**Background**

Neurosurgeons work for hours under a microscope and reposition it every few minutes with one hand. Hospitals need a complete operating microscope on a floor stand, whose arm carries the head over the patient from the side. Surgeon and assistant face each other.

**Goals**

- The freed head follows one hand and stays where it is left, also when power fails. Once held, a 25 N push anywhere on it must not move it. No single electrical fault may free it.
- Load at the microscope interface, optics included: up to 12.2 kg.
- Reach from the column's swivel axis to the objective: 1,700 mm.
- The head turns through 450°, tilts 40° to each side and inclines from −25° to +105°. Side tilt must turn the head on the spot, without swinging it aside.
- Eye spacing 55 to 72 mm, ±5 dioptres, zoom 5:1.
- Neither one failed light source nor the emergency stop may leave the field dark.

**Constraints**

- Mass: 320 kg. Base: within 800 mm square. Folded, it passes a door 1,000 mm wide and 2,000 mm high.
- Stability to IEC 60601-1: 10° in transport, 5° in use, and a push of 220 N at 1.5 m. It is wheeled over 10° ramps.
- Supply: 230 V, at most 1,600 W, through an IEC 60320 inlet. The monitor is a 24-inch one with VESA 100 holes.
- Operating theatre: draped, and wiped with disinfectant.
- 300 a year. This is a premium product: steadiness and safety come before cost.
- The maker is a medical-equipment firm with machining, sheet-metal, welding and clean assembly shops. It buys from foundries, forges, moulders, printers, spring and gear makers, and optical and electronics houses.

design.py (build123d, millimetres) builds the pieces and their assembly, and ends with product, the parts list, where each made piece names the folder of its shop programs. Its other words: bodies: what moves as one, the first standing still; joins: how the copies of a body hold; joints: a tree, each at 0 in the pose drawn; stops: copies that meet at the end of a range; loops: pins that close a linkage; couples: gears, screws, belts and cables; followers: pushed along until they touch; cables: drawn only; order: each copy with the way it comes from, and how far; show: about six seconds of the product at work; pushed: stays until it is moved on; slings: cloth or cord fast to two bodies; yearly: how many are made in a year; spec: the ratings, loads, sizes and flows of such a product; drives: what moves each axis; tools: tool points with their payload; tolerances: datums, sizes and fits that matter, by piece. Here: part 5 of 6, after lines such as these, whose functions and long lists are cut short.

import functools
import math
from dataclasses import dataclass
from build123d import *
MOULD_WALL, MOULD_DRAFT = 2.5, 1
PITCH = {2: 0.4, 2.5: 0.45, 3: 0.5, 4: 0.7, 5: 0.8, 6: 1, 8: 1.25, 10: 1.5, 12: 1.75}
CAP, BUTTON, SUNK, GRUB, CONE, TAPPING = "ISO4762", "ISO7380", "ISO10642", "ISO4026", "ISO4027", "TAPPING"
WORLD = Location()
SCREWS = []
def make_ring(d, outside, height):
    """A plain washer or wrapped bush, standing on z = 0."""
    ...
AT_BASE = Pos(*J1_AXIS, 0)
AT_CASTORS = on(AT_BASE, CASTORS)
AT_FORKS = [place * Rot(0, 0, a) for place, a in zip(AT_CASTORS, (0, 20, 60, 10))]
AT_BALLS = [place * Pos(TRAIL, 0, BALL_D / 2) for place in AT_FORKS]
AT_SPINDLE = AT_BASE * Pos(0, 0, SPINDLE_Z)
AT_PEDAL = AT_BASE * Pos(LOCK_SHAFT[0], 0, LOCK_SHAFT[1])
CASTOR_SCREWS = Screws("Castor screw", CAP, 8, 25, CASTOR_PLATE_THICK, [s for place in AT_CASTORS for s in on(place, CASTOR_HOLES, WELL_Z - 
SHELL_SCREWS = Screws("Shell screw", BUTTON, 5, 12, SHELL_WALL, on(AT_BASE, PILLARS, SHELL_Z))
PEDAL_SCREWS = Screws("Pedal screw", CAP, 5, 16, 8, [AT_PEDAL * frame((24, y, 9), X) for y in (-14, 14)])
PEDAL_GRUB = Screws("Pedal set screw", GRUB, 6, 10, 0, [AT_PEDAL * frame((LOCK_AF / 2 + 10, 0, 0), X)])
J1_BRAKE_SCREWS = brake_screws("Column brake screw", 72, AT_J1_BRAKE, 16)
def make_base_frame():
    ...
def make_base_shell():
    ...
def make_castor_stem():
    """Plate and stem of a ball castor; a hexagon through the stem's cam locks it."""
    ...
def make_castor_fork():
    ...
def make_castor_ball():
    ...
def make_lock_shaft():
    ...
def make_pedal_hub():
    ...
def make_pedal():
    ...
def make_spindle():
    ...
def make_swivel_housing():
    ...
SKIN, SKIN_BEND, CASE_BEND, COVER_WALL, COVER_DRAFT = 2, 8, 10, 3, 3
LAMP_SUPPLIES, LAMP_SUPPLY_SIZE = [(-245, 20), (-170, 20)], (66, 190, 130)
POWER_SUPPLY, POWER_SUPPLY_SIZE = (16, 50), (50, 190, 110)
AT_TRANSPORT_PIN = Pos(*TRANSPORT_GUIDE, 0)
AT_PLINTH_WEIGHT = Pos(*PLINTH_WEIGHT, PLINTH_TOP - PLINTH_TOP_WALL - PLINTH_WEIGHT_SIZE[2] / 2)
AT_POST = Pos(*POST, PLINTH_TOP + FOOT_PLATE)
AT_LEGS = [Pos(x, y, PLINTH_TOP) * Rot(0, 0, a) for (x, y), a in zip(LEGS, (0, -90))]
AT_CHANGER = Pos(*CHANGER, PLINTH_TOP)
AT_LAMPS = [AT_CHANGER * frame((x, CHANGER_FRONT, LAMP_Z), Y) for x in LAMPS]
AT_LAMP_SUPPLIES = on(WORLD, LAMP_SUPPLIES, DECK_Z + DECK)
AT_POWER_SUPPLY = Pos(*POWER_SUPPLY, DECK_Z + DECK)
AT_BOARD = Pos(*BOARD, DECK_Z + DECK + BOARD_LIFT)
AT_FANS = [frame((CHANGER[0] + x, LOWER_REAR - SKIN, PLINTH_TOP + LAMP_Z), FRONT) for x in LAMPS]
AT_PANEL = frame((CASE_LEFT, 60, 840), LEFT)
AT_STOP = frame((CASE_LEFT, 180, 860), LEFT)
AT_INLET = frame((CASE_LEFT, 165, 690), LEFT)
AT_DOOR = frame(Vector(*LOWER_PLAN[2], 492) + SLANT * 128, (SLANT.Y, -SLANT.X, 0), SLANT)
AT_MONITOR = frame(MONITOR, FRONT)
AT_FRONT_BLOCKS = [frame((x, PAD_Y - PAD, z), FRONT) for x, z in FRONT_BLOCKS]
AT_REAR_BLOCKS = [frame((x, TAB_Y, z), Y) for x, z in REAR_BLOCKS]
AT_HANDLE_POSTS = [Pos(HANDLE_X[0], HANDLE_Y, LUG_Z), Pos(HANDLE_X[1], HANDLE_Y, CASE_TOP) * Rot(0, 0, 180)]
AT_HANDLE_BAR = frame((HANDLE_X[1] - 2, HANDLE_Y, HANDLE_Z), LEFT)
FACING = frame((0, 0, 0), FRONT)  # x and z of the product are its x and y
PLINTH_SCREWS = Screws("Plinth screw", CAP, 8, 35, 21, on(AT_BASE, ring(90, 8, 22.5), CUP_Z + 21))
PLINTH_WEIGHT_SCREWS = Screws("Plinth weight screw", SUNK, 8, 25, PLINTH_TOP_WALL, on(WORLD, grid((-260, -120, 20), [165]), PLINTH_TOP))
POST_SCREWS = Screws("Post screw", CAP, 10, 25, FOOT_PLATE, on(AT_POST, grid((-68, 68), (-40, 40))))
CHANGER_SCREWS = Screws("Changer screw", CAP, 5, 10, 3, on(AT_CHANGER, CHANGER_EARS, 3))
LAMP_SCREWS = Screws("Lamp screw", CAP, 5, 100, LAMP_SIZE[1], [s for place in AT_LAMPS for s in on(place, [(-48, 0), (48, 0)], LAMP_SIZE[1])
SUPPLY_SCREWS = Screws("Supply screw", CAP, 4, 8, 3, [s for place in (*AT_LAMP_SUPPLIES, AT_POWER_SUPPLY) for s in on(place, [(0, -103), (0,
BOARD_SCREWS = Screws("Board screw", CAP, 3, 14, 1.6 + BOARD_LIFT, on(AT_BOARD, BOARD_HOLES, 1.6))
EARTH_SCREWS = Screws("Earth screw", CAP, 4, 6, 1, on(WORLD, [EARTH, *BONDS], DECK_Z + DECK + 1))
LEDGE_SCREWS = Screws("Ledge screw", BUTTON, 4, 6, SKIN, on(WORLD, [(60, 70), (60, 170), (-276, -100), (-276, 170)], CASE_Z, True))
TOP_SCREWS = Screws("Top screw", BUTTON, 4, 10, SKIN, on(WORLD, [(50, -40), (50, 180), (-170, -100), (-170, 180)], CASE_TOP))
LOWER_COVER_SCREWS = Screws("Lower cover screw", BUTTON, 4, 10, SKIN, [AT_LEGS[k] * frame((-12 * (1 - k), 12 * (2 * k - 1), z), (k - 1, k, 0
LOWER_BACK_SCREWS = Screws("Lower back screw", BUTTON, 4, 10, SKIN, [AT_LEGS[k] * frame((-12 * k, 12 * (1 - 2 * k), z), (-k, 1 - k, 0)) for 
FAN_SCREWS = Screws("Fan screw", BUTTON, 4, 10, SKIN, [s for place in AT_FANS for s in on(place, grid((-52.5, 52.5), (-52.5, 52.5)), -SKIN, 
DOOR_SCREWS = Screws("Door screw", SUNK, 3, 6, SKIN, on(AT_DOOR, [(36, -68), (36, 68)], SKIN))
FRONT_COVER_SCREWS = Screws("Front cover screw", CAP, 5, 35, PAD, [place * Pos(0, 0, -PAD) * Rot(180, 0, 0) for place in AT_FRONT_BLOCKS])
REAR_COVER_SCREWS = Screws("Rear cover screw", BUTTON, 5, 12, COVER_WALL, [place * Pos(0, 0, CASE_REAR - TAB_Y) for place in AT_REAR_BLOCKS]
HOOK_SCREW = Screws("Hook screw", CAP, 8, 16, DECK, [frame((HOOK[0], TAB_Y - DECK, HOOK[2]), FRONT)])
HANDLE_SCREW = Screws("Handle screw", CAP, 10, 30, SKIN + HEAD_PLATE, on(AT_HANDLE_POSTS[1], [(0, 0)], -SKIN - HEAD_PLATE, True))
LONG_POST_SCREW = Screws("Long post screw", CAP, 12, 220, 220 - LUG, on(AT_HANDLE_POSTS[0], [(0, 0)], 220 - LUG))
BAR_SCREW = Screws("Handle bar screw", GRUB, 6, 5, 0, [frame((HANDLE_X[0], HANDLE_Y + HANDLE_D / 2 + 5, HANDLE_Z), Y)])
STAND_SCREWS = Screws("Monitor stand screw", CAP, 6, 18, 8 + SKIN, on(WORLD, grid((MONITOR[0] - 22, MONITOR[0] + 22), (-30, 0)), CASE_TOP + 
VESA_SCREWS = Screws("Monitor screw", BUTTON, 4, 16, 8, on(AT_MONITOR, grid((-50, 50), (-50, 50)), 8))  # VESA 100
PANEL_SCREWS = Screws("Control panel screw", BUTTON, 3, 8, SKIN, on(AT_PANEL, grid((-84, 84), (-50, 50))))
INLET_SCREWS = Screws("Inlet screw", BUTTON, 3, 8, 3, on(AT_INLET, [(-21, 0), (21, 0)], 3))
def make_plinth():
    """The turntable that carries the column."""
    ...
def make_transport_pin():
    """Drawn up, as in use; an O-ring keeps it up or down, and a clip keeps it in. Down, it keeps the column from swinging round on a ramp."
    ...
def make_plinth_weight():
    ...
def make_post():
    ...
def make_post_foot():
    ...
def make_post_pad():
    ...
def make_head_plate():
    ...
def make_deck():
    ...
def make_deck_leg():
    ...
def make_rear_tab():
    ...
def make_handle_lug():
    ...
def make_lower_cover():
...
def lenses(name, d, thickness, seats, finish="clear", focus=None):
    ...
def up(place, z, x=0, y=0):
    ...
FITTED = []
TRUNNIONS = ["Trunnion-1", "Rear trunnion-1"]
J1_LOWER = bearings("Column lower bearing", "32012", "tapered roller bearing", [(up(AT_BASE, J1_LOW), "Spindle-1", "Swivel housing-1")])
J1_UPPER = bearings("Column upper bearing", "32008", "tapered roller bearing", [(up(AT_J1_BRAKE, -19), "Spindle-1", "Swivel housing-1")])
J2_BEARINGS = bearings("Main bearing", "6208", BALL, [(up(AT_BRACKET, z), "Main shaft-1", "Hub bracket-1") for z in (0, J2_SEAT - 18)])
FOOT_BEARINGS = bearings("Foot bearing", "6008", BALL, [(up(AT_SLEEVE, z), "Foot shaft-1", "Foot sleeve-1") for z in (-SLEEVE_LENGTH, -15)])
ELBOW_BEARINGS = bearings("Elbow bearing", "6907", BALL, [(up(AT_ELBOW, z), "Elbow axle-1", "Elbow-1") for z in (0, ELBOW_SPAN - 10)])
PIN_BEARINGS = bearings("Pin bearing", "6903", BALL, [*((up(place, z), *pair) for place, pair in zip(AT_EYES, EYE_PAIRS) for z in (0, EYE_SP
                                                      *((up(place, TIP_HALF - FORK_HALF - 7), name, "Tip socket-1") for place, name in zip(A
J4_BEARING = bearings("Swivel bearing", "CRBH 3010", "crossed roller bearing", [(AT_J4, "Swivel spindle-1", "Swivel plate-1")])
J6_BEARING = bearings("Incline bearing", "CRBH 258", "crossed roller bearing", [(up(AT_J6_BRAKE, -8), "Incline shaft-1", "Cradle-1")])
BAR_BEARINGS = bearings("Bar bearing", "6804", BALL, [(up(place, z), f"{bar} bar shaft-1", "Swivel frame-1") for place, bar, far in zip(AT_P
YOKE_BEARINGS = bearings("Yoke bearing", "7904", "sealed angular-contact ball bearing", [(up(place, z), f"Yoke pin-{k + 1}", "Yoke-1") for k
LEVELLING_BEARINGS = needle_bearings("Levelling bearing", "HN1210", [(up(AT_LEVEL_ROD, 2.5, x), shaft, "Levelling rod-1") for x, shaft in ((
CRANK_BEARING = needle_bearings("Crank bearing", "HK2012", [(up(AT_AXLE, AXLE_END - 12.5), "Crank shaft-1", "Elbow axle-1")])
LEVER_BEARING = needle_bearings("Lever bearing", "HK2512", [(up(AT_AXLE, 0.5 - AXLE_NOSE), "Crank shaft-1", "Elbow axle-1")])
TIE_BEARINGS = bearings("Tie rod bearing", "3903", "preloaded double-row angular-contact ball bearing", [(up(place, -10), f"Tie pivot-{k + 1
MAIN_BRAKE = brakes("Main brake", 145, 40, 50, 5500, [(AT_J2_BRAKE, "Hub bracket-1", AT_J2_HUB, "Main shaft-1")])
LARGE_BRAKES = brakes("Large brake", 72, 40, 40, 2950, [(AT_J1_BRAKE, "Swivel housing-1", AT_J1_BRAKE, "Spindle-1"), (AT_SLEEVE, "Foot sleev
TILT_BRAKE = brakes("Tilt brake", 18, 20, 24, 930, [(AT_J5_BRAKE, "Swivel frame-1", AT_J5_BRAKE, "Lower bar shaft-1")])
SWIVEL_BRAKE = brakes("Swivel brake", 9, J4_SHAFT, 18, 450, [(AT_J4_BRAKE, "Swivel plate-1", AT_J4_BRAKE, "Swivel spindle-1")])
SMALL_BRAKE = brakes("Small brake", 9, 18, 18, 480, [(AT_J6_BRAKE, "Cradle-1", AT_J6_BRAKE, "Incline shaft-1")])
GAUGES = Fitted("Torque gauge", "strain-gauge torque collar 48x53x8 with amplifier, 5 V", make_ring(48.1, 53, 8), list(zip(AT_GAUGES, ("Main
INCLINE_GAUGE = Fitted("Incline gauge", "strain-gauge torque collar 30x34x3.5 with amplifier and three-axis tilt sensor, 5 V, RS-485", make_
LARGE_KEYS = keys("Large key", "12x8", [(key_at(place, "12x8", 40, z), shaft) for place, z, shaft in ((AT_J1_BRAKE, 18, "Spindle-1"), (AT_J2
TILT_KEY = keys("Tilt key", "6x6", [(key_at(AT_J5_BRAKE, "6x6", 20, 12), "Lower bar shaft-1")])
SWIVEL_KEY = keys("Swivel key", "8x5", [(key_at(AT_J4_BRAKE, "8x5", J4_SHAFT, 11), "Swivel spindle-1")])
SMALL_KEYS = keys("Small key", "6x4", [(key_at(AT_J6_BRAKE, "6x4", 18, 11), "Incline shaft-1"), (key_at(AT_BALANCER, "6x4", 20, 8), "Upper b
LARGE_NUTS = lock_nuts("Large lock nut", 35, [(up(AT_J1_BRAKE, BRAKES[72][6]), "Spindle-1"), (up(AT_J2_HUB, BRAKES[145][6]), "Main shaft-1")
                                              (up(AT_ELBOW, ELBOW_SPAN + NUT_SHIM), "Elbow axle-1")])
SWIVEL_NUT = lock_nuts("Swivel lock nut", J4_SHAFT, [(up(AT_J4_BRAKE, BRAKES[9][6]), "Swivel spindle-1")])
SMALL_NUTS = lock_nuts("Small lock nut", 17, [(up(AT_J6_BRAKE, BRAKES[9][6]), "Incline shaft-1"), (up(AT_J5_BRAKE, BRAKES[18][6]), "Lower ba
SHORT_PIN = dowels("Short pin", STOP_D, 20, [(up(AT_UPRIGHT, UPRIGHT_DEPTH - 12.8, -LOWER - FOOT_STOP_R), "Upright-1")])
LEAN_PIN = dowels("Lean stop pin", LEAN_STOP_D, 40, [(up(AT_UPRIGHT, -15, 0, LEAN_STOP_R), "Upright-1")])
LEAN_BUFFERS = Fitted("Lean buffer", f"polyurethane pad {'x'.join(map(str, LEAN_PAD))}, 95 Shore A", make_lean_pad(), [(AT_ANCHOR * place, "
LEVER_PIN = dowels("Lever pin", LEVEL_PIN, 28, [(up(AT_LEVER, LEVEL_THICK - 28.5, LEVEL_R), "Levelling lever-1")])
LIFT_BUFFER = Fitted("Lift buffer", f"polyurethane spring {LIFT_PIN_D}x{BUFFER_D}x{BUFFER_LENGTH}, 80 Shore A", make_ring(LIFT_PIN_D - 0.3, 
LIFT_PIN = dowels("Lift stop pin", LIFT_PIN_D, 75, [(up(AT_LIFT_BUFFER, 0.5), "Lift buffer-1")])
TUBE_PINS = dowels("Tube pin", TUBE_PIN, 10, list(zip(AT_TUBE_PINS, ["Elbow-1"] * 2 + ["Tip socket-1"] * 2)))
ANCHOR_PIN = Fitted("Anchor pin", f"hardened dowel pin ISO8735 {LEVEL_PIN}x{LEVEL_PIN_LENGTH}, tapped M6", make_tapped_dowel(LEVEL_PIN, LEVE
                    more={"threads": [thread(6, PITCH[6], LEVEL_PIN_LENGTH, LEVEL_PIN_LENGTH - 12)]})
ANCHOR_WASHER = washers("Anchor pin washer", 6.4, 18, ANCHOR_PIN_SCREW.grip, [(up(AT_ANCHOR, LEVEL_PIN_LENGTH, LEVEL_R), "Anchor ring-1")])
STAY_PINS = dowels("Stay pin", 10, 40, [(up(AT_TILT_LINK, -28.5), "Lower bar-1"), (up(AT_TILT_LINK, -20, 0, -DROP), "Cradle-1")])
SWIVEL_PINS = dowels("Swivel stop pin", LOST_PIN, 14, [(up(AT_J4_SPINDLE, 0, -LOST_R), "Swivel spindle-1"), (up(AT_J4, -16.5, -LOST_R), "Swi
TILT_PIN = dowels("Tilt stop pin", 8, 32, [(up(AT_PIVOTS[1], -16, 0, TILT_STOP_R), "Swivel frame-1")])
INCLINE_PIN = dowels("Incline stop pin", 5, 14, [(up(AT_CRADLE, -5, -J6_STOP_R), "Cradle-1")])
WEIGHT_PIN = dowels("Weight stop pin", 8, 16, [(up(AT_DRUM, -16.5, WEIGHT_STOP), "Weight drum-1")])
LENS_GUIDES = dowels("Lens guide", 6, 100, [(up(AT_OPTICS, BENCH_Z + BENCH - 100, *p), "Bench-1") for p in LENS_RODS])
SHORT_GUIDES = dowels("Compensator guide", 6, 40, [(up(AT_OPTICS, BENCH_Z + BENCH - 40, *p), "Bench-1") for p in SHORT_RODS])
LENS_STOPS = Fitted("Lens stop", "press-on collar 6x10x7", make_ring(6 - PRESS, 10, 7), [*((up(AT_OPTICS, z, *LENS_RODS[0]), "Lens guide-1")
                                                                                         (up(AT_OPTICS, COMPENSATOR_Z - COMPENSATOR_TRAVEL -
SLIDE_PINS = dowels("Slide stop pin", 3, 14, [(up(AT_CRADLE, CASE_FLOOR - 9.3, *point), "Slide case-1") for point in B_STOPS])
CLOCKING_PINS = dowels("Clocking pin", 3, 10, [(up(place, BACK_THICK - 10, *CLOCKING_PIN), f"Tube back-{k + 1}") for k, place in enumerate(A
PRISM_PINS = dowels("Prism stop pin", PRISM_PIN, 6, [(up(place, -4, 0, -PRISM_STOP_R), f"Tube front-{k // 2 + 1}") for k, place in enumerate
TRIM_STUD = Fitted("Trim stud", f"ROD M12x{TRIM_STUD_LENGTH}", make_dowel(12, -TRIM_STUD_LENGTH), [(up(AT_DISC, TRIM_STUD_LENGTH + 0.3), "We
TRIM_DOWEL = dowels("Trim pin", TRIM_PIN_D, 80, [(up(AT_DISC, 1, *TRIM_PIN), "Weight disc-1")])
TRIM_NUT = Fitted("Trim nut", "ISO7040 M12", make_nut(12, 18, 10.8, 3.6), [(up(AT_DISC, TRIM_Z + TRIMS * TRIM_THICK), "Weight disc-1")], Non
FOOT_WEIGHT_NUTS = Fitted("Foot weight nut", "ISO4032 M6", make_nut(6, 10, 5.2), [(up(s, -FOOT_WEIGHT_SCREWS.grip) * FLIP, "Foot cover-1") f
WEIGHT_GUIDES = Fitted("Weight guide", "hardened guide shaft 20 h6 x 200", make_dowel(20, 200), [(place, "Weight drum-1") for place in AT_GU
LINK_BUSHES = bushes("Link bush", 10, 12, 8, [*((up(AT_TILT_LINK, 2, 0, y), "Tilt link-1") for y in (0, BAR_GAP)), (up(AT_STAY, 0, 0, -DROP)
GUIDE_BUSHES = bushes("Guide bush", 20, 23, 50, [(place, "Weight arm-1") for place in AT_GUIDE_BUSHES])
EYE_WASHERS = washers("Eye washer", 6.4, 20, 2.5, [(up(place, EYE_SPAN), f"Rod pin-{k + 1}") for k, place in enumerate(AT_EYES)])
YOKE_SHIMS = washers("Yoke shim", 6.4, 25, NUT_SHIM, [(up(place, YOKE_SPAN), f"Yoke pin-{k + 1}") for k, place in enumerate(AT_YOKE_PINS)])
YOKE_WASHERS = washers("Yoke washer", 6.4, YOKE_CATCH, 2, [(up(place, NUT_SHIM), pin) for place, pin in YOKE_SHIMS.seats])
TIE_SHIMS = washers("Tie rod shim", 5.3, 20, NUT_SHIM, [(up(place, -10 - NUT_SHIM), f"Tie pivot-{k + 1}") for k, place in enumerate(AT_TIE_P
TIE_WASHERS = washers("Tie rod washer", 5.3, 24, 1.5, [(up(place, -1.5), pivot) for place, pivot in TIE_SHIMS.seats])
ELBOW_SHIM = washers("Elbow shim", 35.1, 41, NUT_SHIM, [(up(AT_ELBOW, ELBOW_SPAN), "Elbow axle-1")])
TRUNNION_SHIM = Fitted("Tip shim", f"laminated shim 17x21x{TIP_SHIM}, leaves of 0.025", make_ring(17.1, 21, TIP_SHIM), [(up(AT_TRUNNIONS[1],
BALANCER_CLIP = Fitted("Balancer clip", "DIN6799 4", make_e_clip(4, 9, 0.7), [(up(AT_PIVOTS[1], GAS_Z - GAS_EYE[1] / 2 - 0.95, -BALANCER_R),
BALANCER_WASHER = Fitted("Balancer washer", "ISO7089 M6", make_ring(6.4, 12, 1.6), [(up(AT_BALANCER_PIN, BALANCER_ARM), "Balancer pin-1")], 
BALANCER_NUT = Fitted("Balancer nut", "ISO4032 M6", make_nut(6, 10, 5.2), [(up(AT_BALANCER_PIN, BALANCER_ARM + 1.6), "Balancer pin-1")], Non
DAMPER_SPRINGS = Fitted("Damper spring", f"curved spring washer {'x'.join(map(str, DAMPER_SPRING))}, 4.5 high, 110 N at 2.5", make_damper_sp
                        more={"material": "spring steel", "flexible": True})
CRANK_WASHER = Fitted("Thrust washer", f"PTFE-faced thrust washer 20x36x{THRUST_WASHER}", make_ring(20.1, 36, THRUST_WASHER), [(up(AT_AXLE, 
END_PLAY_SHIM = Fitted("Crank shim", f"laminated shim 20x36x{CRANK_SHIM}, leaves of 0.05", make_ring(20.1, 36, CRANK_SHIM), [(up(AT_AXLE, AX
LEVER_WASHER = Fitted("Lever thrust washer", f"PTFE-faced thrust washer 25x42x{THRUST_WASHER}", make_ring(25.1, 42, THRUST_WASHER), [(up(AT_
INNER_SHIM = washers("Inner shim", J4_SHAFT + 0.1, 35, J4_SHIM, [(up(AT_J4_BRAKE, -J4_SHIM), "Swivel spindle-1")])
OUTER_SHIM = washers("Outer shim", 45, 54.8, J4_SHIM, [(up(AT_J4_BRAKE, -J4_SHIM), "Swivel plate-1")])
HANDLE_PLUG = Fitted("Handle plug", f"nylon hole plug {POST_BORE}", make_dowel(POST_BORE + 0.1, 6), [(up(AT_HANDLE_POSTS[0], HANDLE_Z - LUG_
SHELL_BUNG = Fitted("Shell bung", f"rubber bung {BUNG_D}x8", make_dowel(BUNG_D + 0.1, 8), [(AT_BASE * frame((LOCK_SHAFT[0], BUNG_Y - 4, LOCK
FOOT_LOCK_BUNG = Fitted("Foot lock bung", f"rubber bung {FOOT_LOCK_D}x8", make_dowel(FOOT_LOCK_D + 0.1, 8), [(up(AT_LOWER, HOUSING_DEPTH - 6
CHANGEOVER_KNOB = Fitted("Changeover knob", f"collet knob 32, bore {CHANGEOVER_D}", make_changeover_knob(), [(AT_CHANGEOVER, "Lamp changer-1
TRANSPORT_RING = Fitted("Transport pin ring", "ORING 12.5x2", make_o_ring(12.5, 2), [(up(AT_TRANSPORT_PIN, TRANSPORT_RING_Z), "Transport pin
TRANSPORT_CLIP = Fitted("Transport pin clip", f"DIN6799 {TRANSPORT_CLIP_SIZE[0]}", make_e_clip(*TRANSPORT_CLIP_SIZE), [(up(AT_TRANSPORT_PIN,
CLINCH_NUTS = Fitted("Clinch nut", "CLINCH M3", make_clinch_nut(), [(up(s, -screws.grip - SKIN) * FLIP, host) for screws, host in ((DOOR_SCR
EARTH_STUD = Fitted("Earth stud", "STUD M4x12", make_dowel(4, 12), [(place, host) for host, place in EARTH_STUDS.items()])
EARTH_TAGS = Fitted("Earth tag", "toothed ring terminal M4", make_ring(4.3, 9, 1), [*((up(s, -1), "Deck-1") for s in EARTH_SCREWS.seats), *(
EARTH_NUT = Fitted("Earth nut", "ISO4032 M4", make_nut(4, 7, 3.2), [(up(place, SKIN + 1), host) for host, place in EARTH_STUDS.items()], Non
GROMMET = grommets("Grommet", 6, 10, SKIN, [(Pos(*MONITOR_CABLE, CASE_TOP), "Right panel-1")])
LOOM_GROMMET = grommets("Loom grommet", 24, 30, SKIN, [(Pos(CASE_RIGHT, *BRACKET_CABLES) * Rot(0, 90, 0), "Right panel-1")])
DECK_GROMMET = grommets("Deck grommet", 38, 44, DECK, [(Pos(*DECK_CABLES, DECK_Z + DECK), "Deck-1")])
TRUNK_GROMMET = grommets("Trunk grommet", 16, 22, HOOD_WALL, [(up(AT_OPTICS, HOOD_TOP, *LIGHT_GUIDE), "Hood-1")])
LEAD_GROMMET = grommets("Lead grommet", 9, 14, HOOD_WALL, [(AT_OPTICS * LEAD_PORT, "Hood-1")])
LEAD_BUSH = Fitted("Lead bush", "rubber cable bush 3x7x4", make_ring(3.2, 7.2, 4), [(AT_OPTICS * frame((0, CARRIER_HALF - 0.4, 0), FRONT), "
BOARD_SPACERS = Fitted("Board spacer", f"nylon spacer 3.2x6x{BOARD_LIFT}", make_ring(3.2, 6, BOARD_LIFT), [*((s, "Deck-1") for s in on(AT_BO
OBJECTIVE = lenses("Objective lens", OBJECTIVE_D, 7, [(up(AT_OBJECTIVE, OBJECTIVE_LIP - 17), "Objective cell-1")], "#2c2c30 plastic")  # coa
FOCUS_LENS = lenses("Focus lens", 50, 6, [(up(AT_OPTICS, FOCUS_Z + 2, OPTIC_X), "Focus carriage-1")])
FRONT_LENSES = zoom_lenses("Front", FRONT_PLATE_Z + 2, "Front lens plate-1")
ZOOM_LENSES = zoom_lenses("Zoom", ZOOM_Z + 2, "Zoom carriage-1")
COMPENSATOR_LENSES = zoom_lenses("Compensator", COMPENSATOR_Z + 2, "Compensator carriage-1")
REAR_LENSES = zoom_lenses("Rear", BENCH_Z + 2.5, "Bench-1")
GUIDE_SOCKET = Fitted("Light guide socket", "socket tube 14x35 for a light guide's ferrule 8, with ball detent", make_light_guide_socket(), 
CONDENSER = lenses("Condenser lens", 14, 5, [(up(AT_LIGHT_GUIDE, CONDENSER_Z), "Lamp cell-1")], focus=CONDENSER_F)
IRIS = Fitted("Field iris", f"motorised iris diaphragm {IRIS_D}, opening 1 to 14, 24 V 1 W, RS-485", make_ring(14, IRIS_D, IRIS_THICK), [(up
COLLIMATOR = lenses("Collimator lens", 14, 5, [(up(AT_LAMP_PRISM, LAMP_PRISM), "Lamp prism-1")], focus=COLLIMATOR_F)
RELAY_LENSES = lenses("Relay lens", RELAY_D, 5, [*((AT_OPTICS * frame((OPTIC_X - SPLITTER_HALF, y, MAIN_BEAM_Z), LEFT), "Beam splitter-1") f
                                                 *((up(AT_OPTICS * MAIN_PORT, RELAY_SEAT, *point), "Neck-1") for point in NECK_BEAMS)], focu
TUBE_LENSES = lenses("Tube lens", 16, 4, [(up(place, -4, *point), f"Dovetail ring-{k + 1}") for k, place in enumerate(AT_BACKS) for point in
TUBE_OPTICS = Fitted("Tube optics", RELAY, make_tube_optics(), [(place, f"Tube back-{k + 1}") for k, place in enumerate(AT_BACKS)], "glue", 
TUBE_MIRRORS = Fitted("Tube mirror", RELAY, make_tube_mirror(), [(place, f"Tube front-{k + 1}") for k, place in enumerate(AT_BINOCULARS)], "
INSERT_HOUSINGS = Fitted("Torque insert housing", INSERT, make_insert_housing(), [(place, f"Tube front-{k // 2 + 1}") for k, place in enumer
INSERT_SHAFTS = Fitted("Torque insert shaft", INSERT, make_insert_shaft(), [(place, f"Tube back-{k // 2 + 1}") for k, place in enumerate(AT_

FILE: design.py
BELLOWS = Fitted("Bellows", "fan bellows of rubberised cloth, 104 wide", make_bellows(), [(place, f"Tube back-{k + 1}") for k, place in enumerate(AT_BINOCULARS)], "glue", "black rubber", {"material": "fabric", "grams": 30})
LOWER_BELLOWS = Fitted("Lower bellows", "fold of rubberised cloth, 93 long", make_lower_bellows(), BELLOWS.seats, "glue", "black rubber", {"material": "fabric"})
FRICTION_RINGS = Fitted("Friction ring", f"ORING {PRISM_SLEEVE}x2", make_o_ring(PRISM_SLEEVE, 2), [(up(place, MOULD_WALL + FRICTION_GAP / 2), f"Prism sleeve-{k + 1}") for k, place in enumerate(AT_NECKS)], None, "black rubber")
DIOPTRE_RINGS = Fitted("Dioptre ring", "ORING 30.5x1.5", make_o_ring(30.5, 1.5), [(up(place, 14.2), f"Eyepiece-{k + 1}") for k, place in enumerate(AT_EYEPIECES)], None, "black rubber")
ERECTING_PRISMS = Fitted("Erecting prism", "Porro prism 18x32x18", make_erecting_prism(), [(place, f"Prism lid-{k + 1}") for k, place in enumerate(AT_PRISMS)], "glue", "clear", {"material": "glass"})
EYE_LENSES = lenses("Eye lens", 30, 5, [(up(place, EYE_LENS_Z), f"Eyepiece-{k + 1}") for k, place in enumerate(AT_EYEPIECES)], focus=EYE_LENS_F)

if __name__ == "__main__":
    stem, fork, ball, deck_leg, rod_pin, plug = make_castor_stem(), make_castor_fork(), make_castor_ball(), make_deck_leg(), make_rod_pin(), make_rod_plug()
    cover_block, cover_post, pivot, damper, yoke_pin, ballast = make_front_cover_block(), make_rear_cover_post(), make_tie_pivot(), make_damper_ring(), make_yoke_pin(), make_ballast_plate()
    assembly = Compound(children=[
        AT_BASE * make_base_frame(),  # Base frame-1
        AT_BASE * make_base_shell(),  # Base shell-1
        *[place * stem for place in AT_CASTORS],  # Castor stem
        *[place * fork for place in AT_FORKS],  # Castor fork
        *[place * ball for place in AT_BALLS],  # Castor ball
        AT_PEDAL * make_lock_shaft(),  # Lock shaft-1
        AT_PEDAL * make_pedal_hub(),  # Pedal hub-1
        AT_PEDAL * make_pedal(),  # Pedal-1
        AT_SPINDLE * make_spindle(),  # Spindle-1
        AT_BASE * make_swivel_housing(),  # Swivel housing-1
        WORLD * make_plinth(),  # Plinth-1
        AT_PLINTH_WEIGHT * make_plinth_weight(),  # Plinth weight-1
        AT_TRANSPORT_PIN * make_transport_pin(),  # Transport pin-1
        AT_POST * make_post(),  # Post-1
        AT_POST * make_post_foot(),  # Post foot-1
        FACING * make_post_pad(),  # Post pad-1
        WORLD * make_head_plate(),  # Head plate-1
        WORLD * make_deck(),  # Deck-1
        *[place * deck_leg for place in AT_LEGS],  # Deck leg
        FACING * make_rear_tab(),  # Rear tab-1
        WORLD * make_handle_lug(),  # Handle lug-1
        *[place * cover_post for place in AT_REAR_BLOCKS],  # Rear cover post
        WORLD * make_lower_cover(),  # Lower cover-1
        FACING * make_lower_back(),  # Lower back-1
        AT_DOOR * make_door(),  # Door-1
        FACING * make_front_cover(),  # Front cover-1
        *[place * cover_block for place in AT_FRONT_BLOCKS],  # Front cover block
        FACING * make_rear_cover(),  # Rear cover-1
        WORLD * make_right_panel(),  # Right panel-1
        WORLD * make_left_panel(),  # Left panel-1
        AT_HANDLE_POSTS[0] * make_long_handle_post(),  # Long handle post-1
        AT_HANDLE_POSTS[1] * make_short_handle_post(),  # Short handle post-1
        AT_HANDLE_BAR * make_handle_bar(),  # Handle bar-1
        WORLD * make_hook(),  # Hook-1
        WORLD * make_monitor_stand(),  # Monitor stand-1
        AT_MONITOR * make_monitor(),  # Monitor-1
        AT_MONITOR * make_screen(),  # Screen-1
        AT_CHANGER * make_lamp_changer(),  # Lamp changer-1
        *[place * make_lamp_module() for place in AT_LAMPS],  # Lamp module
        *[place * make_unit(LAMP_SUPPLY_SIZE, 4) for place in AT_LAMP_SUPPLIES],  # Lamp supply
        AT_POWER_SUPPLY * make_unit(POWER_SUPPLY_SIZE, 4),  # Power supply-1
        AT_BOARD * make_control_board(),  # Control board-1

        *[place * make_fan() for place in AT_FANS],  # Fan
        AT_PANEL * make_control_panel(),  # Control panel-1
        AT_STOP * make_stop_button(),  # Stop button-1
        up(AT_STOP, -SKIN - 6) * make_ring(22, 30, 6),  # Stop button nut-1
        AT_INLET * make_inlet(),  # Mains inlet-1
        AT_BRACKET * make_hub_bracket(),  # Hub bracket-1
        AT_BRACKET * make_bracket_plate(),  # Bracket plate-1
        up(AT_BRACKET, 18) * make_bearing_spacer(),  # Bearing spacer-1
        up(AT_BRACKET, 18) * make_main_spacer(),  # Main spacer-1
        AT_ANCHOR * make_anchor_ring(),  # Anchor ring-1
        AT_UPRIGHT * make_upright(),  # Upright-1
        AT_UPRIGHT * make_upright_plate(),  # Upright plate-1
        AT_UPRIGHT * make_foot_cover(),  # Foot cover-1
        *[up(AT_UPRIGHT, k * FOOT_WEIGHT_THICK) * make_foot_weight() for k in range(FOOT_WEIGHTS)],  # Foot weight
        AT_UPRIGHT * make_top_cover(),  # Top cover-1
        AT_MAIN_SHAFT * make_main_shaft(),  # Main shaft-1
        AT_HUB_CAP * make_hub_cap(),  # Hub cap-1
        AT_AXLE * make_elbow_axle(),  # Elbow axle-1
        AT_SLEEVE * make_foot_sleeve(),  # Foot sleeve-1
        up(AT_SLEEVE, 15 - SLEEVE_LENGTH) * make_foot_spacer(),  # Foot spacer-1
        AT_LEVEL_ROD * make_levelling_rod(),  # Levelling rod-1
        AT_LEVER * make_levelling_lever(),  # Levelling lever-1
        AT_LEVER * make_crank_shaft(),  # Crank shaft-1
        AT_LOWER * make_weight_arm(),  # Weight arm-1
        AT_LOWER * make_weight_arm_plate(),  # Weight arm plate-1
        AT_FOOT_SHAFT * make_foot_shaft(),  # Foot shaft-1
        AT_DRUM * make_weight_drum(),  # Weight drum-1
        AT_DISC * make_weight_disc(),  # Weight disc-1
        *[up(AT_DRUM, BALLAST_Z + k * BALLAST_THICK) * ballast for k in range(BALLASTS)],  # Ballast plate
        *[up(AT_DISC, TRIM_Z + k * TRIM_THICK) * make_trim_disc() for k in range(TRIMS)],  # Trim disc
        AT_WEIGHT_CAP * make_weight_cap(),  # Weight cap-1
        AT_WEIGHT_CAP * make_cap_handle(),  # Cap handle-1
        AT_WEIGHT_MOTOR * make_weight_motor(),  # Weight motor-1
        AT_WEIGHT_MOTOR * make_weight_screw(),  # Weight screw-1
        AT_WEIGHT_NUT * make_weight_nut(),  # Weight nut-1
        AT_LOW_EYE * make_lower_eye(),  # Lower eye-1
        AT_TOP_EYE * make_upper_eye(),  # Upper eye-1
        *[place * plug for place in AT_PLUGS],  # Rod plug
        up(AT_PLUGS[0], PLUG_HEAD) * make_rear_rod(),  # Rear rod-1
        *[place * rod_pin for place in AT_EYES],  # Rod pin
        *[up(place, 7) * make_eye_spacer() for place in AT_EYES],  # Eye spacer
        AT_ELBOW * make_elbow(),  # Elbow-1
        up(AT_ELBOW, 10) * make_elbow_spacer(),  # Elbow spacer-1
        AT_ELBOW * make_elbow_plate(),  # Elbow plate-1
        AT_TUBE * make_upper_arm(),  # Upper arm-1
        AT_TIP * make_tip_socket(),  # Tip socket-1
        AT_CRANK * make_crank(),  # Crank-1
        AT_CRANK * make_crank_cap(),  # Crank cap-1
        *[place * pivot for place in AT_TIE_PIVOTS],  # Tie pivot
        AT_TIE_ROD * make_tie_rod(),  # Tie rod-1
        AT_TIP * make_end_link(),  # End link-1
        AT_TRUNNIONS[0] * make_trunnion(),  # Trunnion-1
        AT_TRUNNIONS[1] * make_rear_trunnion(),  # Rear trunnion-1
        *[place * damper for place in AT_DAMPERS],  # Damper ring
        AT_J4 * make_swivel_plate(),  # Swivel plate-1
        AT_J4_SPINDLE * make_swivel_spindle(),  # Swivel spindle-1
        AT_LOST_RING * make_stop_ring(),  # Stop ring-1
        AT_FRAME * make_swivel_frame(),  # Swivel frame-1
        AT_FRAME * make_swivel_cover(),  # Swivel cover-1
        AT_GAS_SPRING * make_gas_tube(),  # Gas spring tube-1
        AT_GAS_SPRING * make_gas_rod(),  # Gas spring rod-1
        up(AT_GAS_FOOT, -GAS_EYE[1] / 2 - 0.5) * make_gas_screw(),  # Gas spring screw-1
        AT_BALANCER_PIN * make_balancer_pin(),  # Balancer pin-1
        AT_BALANCER * make_balancer_hub(),  # Balancer hub-1
        AT_BARS[0] * make_lower_bar(),  # Lower bar-1
        AT_BARS[1] * make_upper_bar(),  # Upper bar-1
        AT_PIVOTS[0] * Rot(0, 0, J5_BRAKE_ANGLE) * make_lower_bar_shaft(),  # Lower bar shaft-1
        AT_PIVOTS[1] * make_upper_bar_shaft(),  # Upper bar shaft-1
        up(AT_PIVOTS[0], 7) * make_lower_bar_spacer(),  # Lower bar spacer-1
        up(AT_PIVOTS[1], 7) * make_upper_bar_spacer(),  # Upper bar spacer-1
        AT_TILT_LINK * make_tilt_link(),  # Tilt link-1
        up(AT_TILT_LINK, -1, 0, BAR_GAP) * make_shoulder_screw(),  # Shoulder screw-1
        AT_STAY * make_stay(),  # Stay-1
        AT_YOKE * make_yoke(),  # Yoke-1
        AT_YOKE * make_yoke_plate(),  # Yoke plate-1
        *[place * yoke_pin for place in AT_YOKE_PINS],  # Yoke pin
        *[up(place, YOKE_BEARING) * make_yoke_spacer() for place in AT_YOKE_PINS],  # Yoke spacer
        AT_CRADLE * make_cradle(),  # Cradle-1
        AT_CRADLE * make_cradle_lid(),  # Cradle lid-1
        AT_CRADLE * make_incline_shaft(),  # Incline shaft-1
        AT_CRADLE * make_slide_case(),  # Slide case-1
        AT_CRADLE * make_cross_plate(),  # Cross plate-1
        AT_CRADLE * make_rail_block(),  # Rail block-1
        *[place * make_short_rail() for place in AT_B_RAILS],  # Short rail
        *[place * make_carriage() for place in AT_B_GUIDES],  # Short rail carriage
        *[place * make_long_rail() for place in AT_A_RAILS],  # Long rail
        *[place * make_carriage() for place in AT_A_CARRIAGES],  # Long rail carriage
        *[place * make_small_motor() for place in AT_MOTORS],  # Small motor
        *[place * make_small_screw() for place in AT_MOTORS],  # Small lead screw
        AT_OPTICS * make_carrier(),  # Carrier-1
        AT_OPTICS * WINDOW * make_window(),  # Window-1
        AT_OBJECTIVE * make_objective_cell(),  # Objective cell-1
        AT_OPTICS * make_bench(),  # Bench-1
        up(AT_OPTICS, ZOOM_Z) * make_zoom_carriage(),  # Zoom carriage-1
        up(AT_OPTICS, FOCUS_Z) * make_focus_carriage(),  # Focus carriage-1
        up(AT_OPTICS, FRONT_PLATE_Z) * make_front_lens_plate(),  # Front lens plate-1
        up(AT_OPTICS, COMPENSATOR_Z) * make_compensator_carriage(),  # Compensator carriage-1
        AT_CAMERA * make_camera(),  # Camera-1
        up(AT_OPTICS, BENCH_Z + BENCH, OPTIC_X) * make_beam_splitter(),  # Beam splitter-1
        AT_LAMP_PRISM * make_lamp_prism(),  # Lamp prism-1
        AT_LIGHT_GUIDE * make_lamp_cell(),  # Lamp cell-1
        AT_HEAD_BOARD * make_head_board(),  # Head board-1
        AT_OPTICS * make_hood(),  # Hood-1
        AT_PORT_CAP * make_port_cap(),  # Port cap-1
        AT_BALANCE_BUTTON * make_balance_button(),  # Balance button-1
        AT_OPTICS * MAIN_PORT * make_neck(),  # Neck-1
        AT_OPTICS * REAR_PORT * make_shim(),  # Shim-1
        AT_OPTICS * make_main_adapter(),  # Main adapter-1
        AT_OPTICS * make_rear_adapter(),  # Rear adapter-1
        AT_OPTICS * make_fold_prism(),  # Fold prism-1
        *[place * make_dovetail_ring() for place in AT_BACKS],  # Dovetail ring
        *[place * make_tube_back() for place in AT_BACKS],  # Tube back
        *[place * make_tube_front() for place in AT_BINOCULARS],  # Tube front
        *[place * make_prism_sleeve() for place in AT_NECKS],  # Prism sleeve
        *[place * make_prism_lid() for place in AT_PRISMS],  # Prism lid
        *[place * make_prism_housing() for place in AT_PRISMS],  # Prism housing
        *[place * make_eyepiece() for place in AT_EYEPIECES],  # Eyepiece
        *[place * make_eyepiece_socket() for place in AT_EYEPIECES],  # Eyepiece socket
        AT_GRIP_PLATE * make_grip_plate(),  # Grip plate-1
        AT_GRIP_PLATE * make_grip_stub(),  # Grip stub-1
        *[place * make_grip_arm() for place in AT_GRIP_ARMS],  # Grip arm
        *[place * make_grip_clamp() for place in AT_CLAMPS],  # Grip clamp
        *[place * make_clamp_lever() for place in AT_CLAMP_LEVERS],  # Clamp lever
        *[place * make_near_grip_half() for place in AT_GRIPS],  # Near grip half
        *[place * make_far_grip_half() for place in AT_GRIPS],  # Far grip half
        *[place * GRIP_PAD * make_grip_switch() for place in AT_GRIPS],  # Grip switch
        *J1_LOWER[0].copies(),  # Column lower bearing inner ring
        *J1_LOWER[1].copies(),  # Column lower bearing outer ring
        *J1_UPPER[0].copies(),  # Column upper bearing inner ring
        *J1_UPPER[1].copies(),  # Column upper bearing outer ring
        *J2_BEARINGS[0].copies(),  # Main bearing inner ring
        *J2_BEARINGS[1].copies(),  # Main bearing outer ring
        *FOOT_BEARINGS[0].copies(),  # Foot bearing inner ring
        *FOOT_BEARINGS[1].copies(),  # Foot bearing outer ring
        *ELBOW_BEARINGS[0].copies(),  # Elbow bearing inner ring
        *ELBOW_BEARINGS[1].copies(),  # Elbow bearing outer ring
        *PIN_BEARINGS[0].copies(),  # Pin bearing inner ring
        *PIN_BEARINGS[1].copies(),  # Pin bearing outer ring
        *J4_BEARING[0].copies(),  # Swivel bearing inner ring
        *J4_BEARING[1].copies(),  # Swivel bearing outer ring
        *J6_BEARING[0].copies(),  # Incline bearing inner ring
        *J6_BEARING[1].copies(),  # Incline bearing outer ring
        *BAR_BEARINGS[0].copies(),  # Bar bearing inner ring
        *BAR_BEARINGS[1].copies(),  # Bar bearing outer ring
        *YOKE_BEARINGS[0].copies(),  # Yoke bearing inner ring
        *YOKE_BEARINGS[1].copies(),  # Yoke bearing outer ring
        *LEVELLING_BEARINGS[0].copies(),  # Levelling bearing needles
        *LEVELLING_BEARINGS[1].copies(),  # Levelling bearing cup
        *CRANK_BEARING[0].copies(),  # Crank bearing needles
        *CRANK_BEARING[1].copies(),  # Crank bearing cup
        *LEVER_BEARING[0].copies(),  # Lever bearing needles
        *LEVER_BEARING[1].copies(),  # Lever bearing cup
        *TIE_BEARINGS[0].copies(),  # Tie rod bearing inner ring
        *TIE_BEARINGS[1].copies(),  # Tie rod bearing outer ring
        *MAIN_BRAKE[0].copies(),  # Main brake magnet
        *MAIN_BRAKE[1].copies(),  # Main brake armature
        *LARGE_BRAKES[0].copies(),  # Large brake magnet
        *LARGE_BRAKES[1].copies(),  # Large brake armature
        *TILT_BRAKE[0].copies(),  # Tilt brake magnet
        *TILT_BRAKE[1].copies(),  # Tilt brake armature
        *SWIVEL_BRAKE[0].copies(),  # Swivel brake magnet
        *SWIVEL_BRAKE[1].copies(),  # Swivel brake armature
        *SMALL_BRAKE[0].copies(),  # Small brake magnet
        *SMALL_BRAKE[1].copies(),  # Small brake armature
        *GAUGES.copies(),  # Torque gauge
        *INCLINE_GAUGE.copies(),  # Incline gauge
        *LARGE_KEYS.copies(),  # Large key
        *TILT_KEY.copies(),  # Tilt key
        *SWIVEL_KEY.copies(),  # Swivel key
        *SMALL_KEYS.copies(),  # Small key
        *LARGE_NUTS.copies(),  # Large lock nut
        *SWIVEL_NUT.copies(),  # Swivel lock nut
        *SMALL_NUTS.copies(),  # Small lock nut
        *SHORT_PIN.copies(),  # Short pin
        *LEAN_PIN.copies(),  # Lean stop pin
        *LEAN_BUFFERS.copies(),  # Lean buffer
        *LEVER_PIN.copies(),  # Lever pin
        *LIFT_PIN.copies(),  # Lift stop pin
        *LIFT_BUFFER.copies(),  # Lift buffer
        *TUBE_PINS.copies(),  # Tube pin
        *ANCHOR_PIN.copies(),  # Anchor pin
        *ANCHOR_WASHER.copies(),  # Anchor pin washer
        *STAY_PINS.copies(),  # Stay pin
        *SWIVEL_PINS.copies(),  # Swivel stop pin
        *TILT_PIN.copies(),  # Tilt stop pin
        *INCLINE_PIN.copies(),  # Incline stop pin
        *WEIGHT_PIN.copies(),  # Weight stop pin
        *LENS_GUIDES.copies(),  # Lens guide
        *SHORT_GUIDES.copies(),  # Compensator guide
        *SLIDE_PINS.copies(),  # Slide stop pin
        *CLOCKING_PINS.copies(),  # Clocking pin
        *PRISM_PINS.copies(),  # Prism stop pin
        *LENS_STOPS.copies(),  # Lens stop
        *TRIM_STUD.copies(),  # Trim stud
        *TRIM_DOWEL.copies(),  # Trim pin
        *TRIM_NUT.copies(),  # Trim nut
        *FOOT_WEIGHT_NUTS.copies(),  # Foot weight nut

        *WEIGHT_GUIDES.copies(),  # Weight guide
        *LINK_BUSHES.copies(),  # Link bush
        *GUIDE_BUSHES.copies(),  # Guide bush
        *EYE_WASHERS.copies(),  # Eye washer
        *YOKE_SHIMS.copies(),  # Yoke shim
        *YOKE_WASHERS.copies(),  # Yoke washer
        *ELBOW_SHIM.copies(),  # Elbow shim
        *TRUNNION_SHIM.copies(),  # Tip shim
        *BALANCER_CLIP.copies(),  # Balancer clip
        *BALANCER_WASHER.copies(),  # Balancer washer
        *BALANCER_NUT.copies(),  # Balancer nut
        *DAMPER_SPRINGS.copies(),  # Damper spring
        *CRANK_WASHER.copies(),  # Thrust washer
        *END_PLAY_SHIM.copies(),  # Crank shim
        *LEVER_WASHER.copies(),  # Lever thrust washer
        *INNER_SHIM.copies(),  # Inner shim
        *OUTER_SHIM.copies(),  # Outer shim
        *TIE_SHIMS.copies(),  # Tie rod shim
        *TIE_WASHERS.copies(),  # Tie rod washer
        *HANDLE_PLUG.copies(),  # Handle plug
        *SHELL_BUNG.copies(),  # Shell bung
        *FOOT_LOCK_BUNG.copies(),  # Foot lock bung
        *CHANGEOVER_KNOB.copies(),  # Changeover knob
        *TRANSPORT_RING.copies(),  # Transport pin ring
        *TRANSPORT_CLIP.copies(),  # Transport pin clip
        *CLINCH_NUTS.copies(),  # Clinch nut
        *EARTH_STUD.copies(),  # Earth stud
        *EARTH_TAGS.copies(),  # Earth tag
        *EARTH_NUT.copies(),  # Earth nut
        *GROMMET.copies(),  # Grommet
        *LOOM_GROMMET.copies(),  # Loom grommet
        *DECK_GROMMET.copies(),  # Deck grommet
        *TRUNK_GROMMET.copies(),  # Trunk grommet
        *LEAD_GROMMET.copies(),  # Lead grommet
        *LEAD_BUSH.copies(),  # Lead bush
        *BOARD_SPACERS.copies(),  # Board spacer
        *OBJECTIVE.copies(),  # Objective lens
        *FOCUS_LENS.copies(),  # Focus lens
        *ZOOM_LENSES.copies(),  # Zoom lens
        *FRONT_LENSES.copies(),  # Front lens
        *COMPENSATOR_LENSES.copies(),  # Compensator lens
        *REAR_LENSES.copies(),  # Rear lens
        *GUIDE_SOCKET.copies(),  # Light guide socket
        *CONDENSER.copies(),  # Condenser lens
        *IRIS.copies(),  # Field iris
        *COLLIMATOR.copies(),  # Collimator lens
        *RELAY_LENSES.copies(),  # Relay lens
        *TUBE_OPTICS.copies(),  # Tube optics
        *TUBE_MIRRORS.copies(),  # Tube mirror
        *TUBE_LENSES.copies(),  # Tube lens
        *INSERT_HOUSINGS.copies(),  # Torque insert housing
        *INSERT_SHAFTS.copies(),  # Torque insert shaft
        *BELLOWS.copies(),  # Bellows
        *LOWER_BELLOWS.copies(),  # Lower bellows
        *FRICTION_RINGS.copies(),  # Friction ring
        *DIOPTRE_RINGS.copies(),  # Dioptre ring
        *ERECTING_PRISMS.copies(),  # Erecting prism
        *EYE_LENSES.copies(),  # Eye lens
        *CASTOR_SCREWS.copies(),  # Castor screw
        *SHELL_SCREWS.copies(),  # Shell screw
        *PEDAL_SCREWS.copies(),  # Pedal screw
        *PEDAL_GRUB.copies(),  # Pedal set screw
        *J1_BRAKE_SCREWS.copies(),  # Column brake screw
        *PLINTH_SCREWS.copies(),  # Plinth screw
        *PLINTH_WEIGHT_SCREWS.copies(),  # Plinth weight screw
        *POST_SCREWS.copies(),  # Post screw
        *CHANGER_SCREWS.copies(),  # Changer screw
        *LAMP_SCREWS.copies(),  # Lamp screw
        *SUPPLY_SCREWS.copies(),  # Supply screw
        *BOARD_SCREWS.copies(),  # Board screw
        *EARTH_SCREWS.copies(),  # Earth screw
        *LEDGE_SCREWS.copies(),  # Ledge screw
        *TOP_SCREWS.copies(),  # Top screw
        *LOWER_COVER_SCREWS.copies(),  # Lower cover screw
        *LOWER_BACK_SCREWS.copies(),  # Lower back screw
        *FAN_SCREWS.copies(),  # Fan screw
        *DOOR_SCREWS.copies(),  # Door screw
        *FRONT_COVER_SCREWS.copies(),  # Front cover screw
        *REAR_COVER_SCREWS.copies(),  # Rear cover screw
        *HOOK_SCREW.copies(),  # Hook screw
        *HANDLE_SCREW.copies(),  # Handle screw
        *LONG_POST_SCREW.copies(),  # Long post screw
        *BAR_SCREW.copies(),  # Handle bar screw
        *STAND_SCREWS.copies(),  # Monitor stand screw
        *VESA_SCREWS.copies(),  # Monitor screw
        *PANEL_SCREWS.copies(),  # Control panel screw
        *INLET_SCREWS.copies(),  # Inlet screw
        *BRACKET_SCREWS.copies(),  # Bracket screw
        *BRACKET_PLATE_SCREWS.copies(),  # Bracket plate screw
        *ANCHOR_SCREWS.copies(),  # Anchor screw
        *ANCHOR_PIN_SCREW.copies(),  # Anchor pin screw
        *J2_BRAKE_SCREWS.copies(),  # Main brake screw
        *UPRIGHT_SCREWS.copies(),  # Upright plate screw
        *MAIN_SHAFT_SCREWS.copies(),  # Main shaft screw
        *HUB_CAP_SCREWS.copies(),  # Hub cap screw
        *AXLE_SCREWS.copies(),  # Axle screw
        *FOOT_WEIGHT_SCREWS.copies(),  # Foot weight screw
        *J3_BRAKE_SCREWS.copies(),  # Foot brake screw
        *LOWER_SCREWS.copies(),  # Weight arm plate screw
        *FOOT_SHAFT_SCREWS.copies(),  # Foot shaft screw
        *FOOT_LOCK_SCREW.copies(),  # Foot lock screw
        *WEIGHT_MOTOR_SCREWS.copies(),  # Weight motor screw
        *DISC_SCREWS.copies(),  # Disc screw
        *WEIGHT_CAP_SCREWS.copies(),  # Weight cap screw
        *EYE_SCREWS.copies(),  # Eye screw
        *ELBOW_SCREWS.copies(),  # Elbow plate screw
        *TIE_SCREWS.copies(),  # Tie rod screw
        *SWIVEL_PLATE_SCREWS.copies(),  # Swivel plate screw
        *J4_BRAKE_SCREWS.copies(),  # Swivel brake screw
        *J4_SPINDLE_SCREWS.copies(),  # Swivel spindle screw
        *J5_BRAKE_SCREWS.copies(),  # Tilt brake screw
        *FRAME_COVER_SCREWS.copies(),  # Swivel cover screw
        *YOKE_SCREWS.copies(),  # Yoke plate screw
        *YOKE_PIN_SCREWS.copies(),  # Yoke pin screw
        *STAY_SCREWS.copies(),  # Stay screw
        *J6_BRAKE_SCREWS.copies(),  # Incline brake screw
        *CRADLE_SCREWS.copies(),  # Cradle lid screw
        *B_RAIL_SCREWS.copies(),  # Rail screw
        *A_RAIL_SCREWS.copies(),  # Rail block screw
        *B_CARRIAGE_SCREWS.copies(),  # B carriage screw
        *A_CARRIAGE_SCREWS.copies(),  # A carriage screw
        *CARRIER_SCREWS.copies(),  # Carrier screw
        *OBJECTIVE_SCREWS.copies(),  # Objective screw
        *BENCH_SCREWS.copies(),  # Bench screw
        *HOOD_SCREWS.copies(),  # Hood screw
        *HEAD_BOARD_SCREWS.copies(),  # Head board screw
        *MAIN_PORT_SCREWS.copies(),  # Main adapter screw
        *REAR_PORT_SCREWS.copies(),  # Rear adapter screw
        *DOVETAIL_SCREWS.copies(),  # Dovetail screw
        *RING_SCREWS.copies(),  # Dovetail ring screw
        *CAMERA_SCREWS.copies(),  # Camera screw
        *GRIP_PLATE_SCREWS.copies(),  # Grip plate screw
        *GRIP_ARM_SCREWS.copies(),  # Grip arm screw
    ])


# ================================================================ the product
IRON, CAST_ALUMINIUM, ALUMINIUM, SHEET_ALUMINIUM = "cast iron", "aluminium A356", "aluminium 6061-T6", "aluminium 5052-H32"
STEEL, SHAFT_STEEL, STAINLESS, BRASS = "mild steel S235", "steel C45", "stainless steel 304", "brass C360"
PALE, DARK, GREY, RED = "#dcd8db paint", "#39383b paint", "#b4b1b3 paint", "#d0140f paint"
BLACK_PLASTIC, PALE_PLASTIC = "#232325 plastic", "#dcd8db plastic"


def made(material, finish, *names):
    return {name: {"folder": name.lower().replace(" ", "_"), "material": material, "finish": finish} for name in names}


def bought(what, finish, **pieces):
    """The parts of one bought unit, each with its grams, or its grams and threads."""
    return {name.replace("_", " "): {"bought": what, "finish": finish, **({"grams": v[0], "threads": v[1]} if isinstance(v, tuple) else {"grams": v})} for name, v in pieces.items()}


def one(*names):
    return [f"{name}-1" for name in names]


def each(name, count):
    return [f"{name}-{k + 1}" for k in range(count)]


def held(*sets):
    return [name for s in sets for name in s.names]


PIECES = {
    **made(IRON, DARK, "Base frame", "Weight arm"),
    **made(CAST_ALUMINIUM, PALE, "Plinth", "Hub bracket", "Upright", "Elbow", "Tip socket", "Yoke", "Hood"),
    **made("ABS", DARK, "Base shell"),
    **made("ABS V0", PALE, "Front cover", "Rear cover"),
    **made("ABS", PALE_PLASTIC, "Front cover block"),
    **made(STEEL, "zinc steel", "Lock shaft", "Pedal hub", "Plinth weight", "Levelling rod", "Bearing spacer", "Foot sleeve", "Foot weight", "Trim disc", "Ballast plate"),
    **made(STEEL, "blackened steel", "Main spacer", "Foot spacer", "Elbow spacer", "Eye spacer", "Lower bar spacer", "Upper bar spacer", "Yoke spacer"),
    **made(SHAFT_STEEL, "zinc steel", "Levelling lever", "Anchor ring", "Stop ring"),
    **made("alloy steel 42CrMo4", "blackened steel", "Crank shaft", "Yoke pin"),
    **made(STEEL, PALE, "Post", "Post foot", "Post pad", "Head plate", "Deck", "Deck leg", "Rear tab", "Handle lug", "Rear cover post", "Foot cover"),
    **made(STEEL, DARK, "Weight arm plate", "Weight disc", "Rear rod", "Rod plug", "Lower eye", "Upper eye", "Tie rod", "Tie pivot"),
    **made(STEEL, RED, "Hook"),
    **made(SHAFT_STEEL, "blackened steel", "Spindle", "Main shaft", "Elbow axle", "Foot shaft", "Rod pin", "Trunnion", "Rear trunnion", "Swivel spindle", "Lower bar shaft", "Upper bar shaft", "Balancer hub", "Balancer pin"),
    **made(STAINLESS, "stainless steel", "Transport pin", "Incline shaft", "Grip stub", "Grip arm", "Grip clamp"),
    **made(SHEET_ALUMINIUM, PALE, "Lower cover", "Lower back", "Door", "Right panel", "Left panel", "Monitor stand", "Bracket plate", "Upright plate", "Top cover", "Elbow plate", "Yoke plate", "Cradle lid"),
    **made(ALUMINIUM, PALE, "Swivel housing", "Long handle post", "Short handle post", "Handle bar", "Crank cap", "Swivel frame", "Lower bar", "Upper bar", "Tilt link", "Cradle", "Slide case", "Rail block", "Carrier", "Main adapter", "Rear adapter", "Grip plate"),
    **made(ALUMINIUM, DARK, "Pedal", "Weight drum", "Weight cap", "Cap handle", "Stay", "Crank", "End link", "Swivel plate", "Objective cell", "Bench", "Port cap", "Neck", "Shim", "Eyepiece", "Eyepiece socket", "Tube back", "Tube front", "Front lens plate", "Lamp cell"),
    **made(ALUMINIUM, GREY, "Upper arm", "Hub cap"),
    **made(BRASS, "brass", "Cross plate", "Zoom carriage", "Focus carriage", "Compensator carriage", "Prism sleeve", "Dovetail ring"),
    **made("acetal (POM)", BLACK_PLASTIC, "Damper ring"),
    **made("phosphor bronze", "bronze", "Weight nut"),
    **made("PC-ABS", PALE_PLASTIC, "Swivel cover"),
    **made("PC-ABS", "#b4b1b3 plastic", "Prism housing"),
    **made(SHEET_ALUMINIUM, "aluminium", "Prism lid"),
    **made("PC-ABS", "#39383b plastic", "Near grip half", "Far grip half"),
    **made("FR4", "green plastic", "Control board", "Head board"),
    **bought("ball castor 84, 250 kg, central lock with detent", "#4a4a4d plastic", Castor_stem=700, Castor_fork=500, Castor_ball=450),
    **bought("medical monitor 24 inch with HD-SDI input that feeds its camera, 24 V 45 W", PALE_PLASTIC, Monitor=(6200, VESA_SCREWS.threads(AT_MONITOR, 10))),
    **bought("medical monitor 24 inch with HD-SDI input that feeds its camera, 24 V 45 W", BLACK_PLASTIC, Screen=600),
    **bought("twin lamp changer, 24 V 8 W: mirror turned by motor or by hand, with a contact for each lamp's supply; attenuator and shutter that stay put without current; sockets for the lamps and the light guide", "aluminium", Lamp_changer=(2100, LAMP_SCREWS.threads(AT_CHANGER, 13))),
    **bought("plug-in xenon lamp module 400 W with reflector, condenser, heat filter and thermal cut-out", "aluminium", Lamp_module=1400),
    **bought("xenon lamp supply 100-240 V 400 W, lit by a contact, with isolated inputs to dim and to rest it, a signal that the lamp burns and a 24 V outlet for its fan", "zinc steel", Lamp_supply=1900),
    **bought("medical power supply 100-240 V, 24 V 400 W, with a fused outlet for the monitor", "zinc steel", Power_supply=1100),
    **bought("fan 120x25, 24 V 6 W", BLACK_PLASTIC, Fan=(180, FAN_SCREWS.threads(AT_FANS[0], 12, slice(4)))),
    **bought("touch panel 7 inch, 24 V 5 W", BLACK_PLASTIC, Control_panel=(450, PANEL_SCREWS.threads(AT_PANEL, 8))),
    **bought("emergency stop button 22, 24 V 16 A", "#c8140f plastic", Stop_button=(60, [thread(22, 1, 0, -12, True)]), Stop_button_nut=(5, [thread(22, 1, 0, 6)])),
    **bought("mains inlet IEC 60320 C20, 250 V 16 A, with switch, fuses and filter", BLACK_PLASTIC, Mains_inlet=110),
    **bought("geared DC motor 42, 24 V 40 W, 30:1, with encoder and threaded shaft M16x2", "steel", Weight_motor=(750, WEIGHT_MOTOR_SCREWS.threads(AT_WEIGHT_MOTOR, 8)), Weight_screw=(280, [thread(16, WEIGHT_PITCH, 2, 170, True)])),
    **bought("spindle drive 14: DC motor 24 V 6 W, 67:1, two-channel encoder, spindle M5 in thrust ball bearings for 500 N, nose M10x1, hexagon 12", "steel",
             Small_motor=(48, [thread(MOTOR_NOSE, NOSE_PITCH, 0, -NOSE_LENGTH, True)]), Small_lead_screw=(11, [thread(5, SLIDE_PITCH, 1, SCREW_LENGTH, True)])),
    **bought(f"miniature ball guide size 9, {RAIL_LENGTHS[0]} long, two short carriages", "stainless steel", Short_rail=50, Short_rail_carriage=(16, B_CARRIAGE_SCREWS.threads(AT_B_GUIDES[0], 4, slice(4)))),
    **bought(f"miniature ball guide size 9, {RAIL_LENGTHS[1]} long, tapped rail, two short carriages", "stainless steel",
             Long_rail=(55, A_RAIL_SCREWS.threads(AT_A_RAILS[0], 5, slice(4))), Long_rail_carriage=(16, A_CARRIAGE_SCREWS.threads(AT_A_CARRIAGES[0], 4, slice(4)))),
    **bought("gas spring 6/15, stroke 60, 166 between eyes, 270 N", "blackened steel", Gas_spring_tube=60),
    **bought("gas spring 6/15, stroke 60, 166 between eyes, 270 N", "chrome", Gas_spring_rod=22),
    **bought("shoulder screw ISO7379 6x6 M5", "blackened steel", Gas_spring_screw=(6, [thread(5, PITCH[5], 0, -9.5, True)])),
    **bought("shoulder screw ISO7379 10x13 M8", "blackened steel", Shoulder_screw=(25, [thread(8, PITCH[8], 0, -13, True)])),
    **bought("clamp lever M5", BLACK_PLASTIC, Clamp_lever=(14, [thread(5, PITCH[5], 5, -2.2, True)])),
    **bought("grip switch unit, 24 V: two brake buttons with two contacts each, zoom and focus rockers", BLACK_PLASTIC, Grip_switch=20),
    **bought("push button 12, 24 V, with boot", BLACK_PLASTIC, Balance_button=(12, [thread(12, 1, 0, -12, True)])),
    **bought("HD-SDI camera module with lens, 3 W, fed over its coaxial lead", BLACK_PLASTIC, Camera=(45, CAMERA_SCREWS.threads(AT_CAMERA, 8))),
    "Window": {"bought": "cover glass 56x38x2", "material": "glass", "finish": "#55555a plastic"},  # coated glass
    "Beam splitter": {"bought": "stereo beam splitter prism 40x48x64, with a roof pentaprism for each main beam", "material": "glass", "finish": "clear"},

    "Lamp prism": {"bought": "rhomboid prism 12x12x95", "material": "glass", "finish": "clear"},
    "Fold prism": {"bought": "cemented two-mirror prism 40 wide, deviation 26 degrees", "material": "glass", "finish": "clear"},
    **{f.name: {"bought": f.bought, "finish": f.finish, **(f.more or {})} for f in FITTED},
    **{s.name: {"bought": f"{s.kind} {'' if s.kind == TAPPING else 'M'}{s.m}x{s.length}"} for s in SCREWS}}
PIECES["Dovetail screw"] |= {"finish": "stainless steel", "threads": [thread(5, PITCH[5], 0, 1.9 - DOVETAIL_SCREWS.length, True)]}
PLANNED_THREADS = {
    "Crank cap": [thread(6, PITCH[6], -2, -12, True)],
    "Crank shaft": [thread(6, PITCH[6], CRANK_SHAFT_END, CRANK_SHAFT_END - 15)],
    "Balancer pin": [thread(6, PITCH[6], 3, BALANCER_ARM + 9, True)],
    "Weight disc": [thread(12, PITCH[12], TRIM_Z, 0)],
    "Eyepiece": [thread(DIOPTRE_THREAD, DIOPTRE_PITCH, 9.5, 0.5, True)],
    "Eyepiece socket": [thread(DIOPTRE_THREAD, DIOPTRE_PITCH, 9, -2.8)]}
for name, threads in PLANNED_THREADS.items():
    PIECES[name]["threads"] = threads

FRAME_PIECES = [*one("Post foot", "Post", "Deck", "Post pad", "Handle lug", "Head plate", "Rear tab"), *each("Deck leg", 2), *each("Rear cover post", 2)]
GRIP_SETS = [[f"{name}-{k}" for name in ("Grip arm", "Grip arm screw", "Grip clamp", "Clamp lever", "Near grip half", "Far grip half", "Grip switch")] for k in (1, 2)]
BODIES = {
    "base": [*one("Base frame", "Base shell", "Spindle"), *each("Castor stem", 4), *held(CASTOR_SCREWS, SHELL_SCREWS)],
    **{f"castor {k}": [f"Castor fork-{k}"] for k in (1, 2, 3, 4)},
    **{f"ball {k}": [f"Castor ball-{k}"] for k in (1, 2, 3, 4)},
    "pedal": [*one("Lock shaft", "Pedal hub", "Pedal"), *held(PEDAL_SCREWS, PEDAL_GRUB)],
    "column": [*FRAME_PIECES, *one("Swivel housing", "Plinth", "Plinth weight", "Lower cover", "Lower back", "Door", "Front cover", "Rear cover", "Right panel", "Left panel", "Long handle post", "Short handle post", "Handle bar", "Hook", "Monitor stand", "Monitor", "Screen",
                                   "Power supply", "Control board", "Lamp changer", "Control panel", "Stop button", "Stop button nut", "Mains inlet", "Hub bracket", "Bracket plate", "Bearing spacer", "Anchor ring"), *each("Front cover block", 2), *each("Lamp module", 2), *each("Lamp supply", 2), *each("Fan", 2),
               *held(J1_BRAKE_SCREWS, PLINTH_SCREWS, PLINTH_WEIGHT_SCREWS, POST_SCREWS, CHANGER_SCREWS, LAMP_SCREWS, SUPPLY_SCREWS, BOARD_SCREWS, EARTH_SCREWS, LEDGE_SCREWS, TOP_SCREWS, LOWER_COVER_SCREWS, LOWER_BACK_SCREWS, FAN_SCREWS, DOOR_SCREWS, FRONT_COVER_SCREWS, REAR_COVER_SCREWS,
                     HOOK_SCREW, HANDLE_SCREW, LONG_POST_SCREW, BAR_SCREW, STAND_SCREWS, VESA_SCREWS, PANEL_SCREWS, INLET_SCREWS, BRACKET_SCREWS, BRACKET_PLATE_SCREWS, ANCHOR_SCREWS, ANCHOR_PIN_SCREW, J2_BRAKE_SCREWS)],
    "transport pin": one("Transport pin"),
    "upright": [*one("Upright", "Upright plate", "Foot cover", "Top cover", "Main shaft", "Main spacer", "Hub cap", "Elbow axle", "Elbow spacer", "Foot sleeve"), *each("Foot weight", FOOT_WEIGHTS),
                *held(UPRIGHT_SCREWS, FOOT_WEIGHT_SCREWS, MAIN_SHAFT_SCREWS, HUB_CAP_SCREWS, AXLE_SCREWS, J3_BRAKE_SCREWS)],
    "levelling rod": one("Levelling rod"),
    "crank": one("Crank", "Crank cap", "Crank shaft", "Levelling lever"),
    "weight arm": [*one("Weight arm", "Weight arm plate", "Foot shaft", "Foot spacer", "Weight motor", "Rod pin", "Eye spacer", "Eye screw"), *held(LOWER_SCREWS, FOOT_SHAFT_SCREWS, FOOT_LOCK_SCREW, WEIGHT_MOTOR_SCREWS)],
    "weight screw": one("Weight screw"),
    "weight": [*one("Weight drum", "Weight disc", "Weight cap", "Cap handle", "Weight nut"), *each("Trim disc", TRIMS), *each("Ballast plate", BALLASTS), *held(DISC_SCREWS, WEIGHT_CAP_SCREWS)],
    "rear rod": [*one("Lower eye", "Upper eye", "Rear rod"), *each("Rod plug", 2)],
    "upper arm": [*one("Elbow", "Elbow plate", "Upper arm", "Tip socket"), "Rod pin-2", "Eye spacer-2", "Eye screw-2", *held(ELBOW_SCREWS)],
    "tie rod": ["Tie rod-1", *each("Tie pivot", 2), *held(TIE_SCREWS)],
    "end link": [*one("End link", "Swivel plate"), *TRUNNIONS, *each("Damper ring", 2), *held(SWIVEL_PLATE_SCREWS, J4_BRAKE_SCREWS)],
    "stop ring": one("Stop ring"),
    "swivel": [*one("Swivel spindle", "Swivel frame", "Swivel cover", "Gas spring screw"), *held(J4_SPINDLE_SCREWS, J5_BRAKE_SCREWS, FRAME_COVER_SCREWS)],
    "gas tube": one("Gas spring tube"),
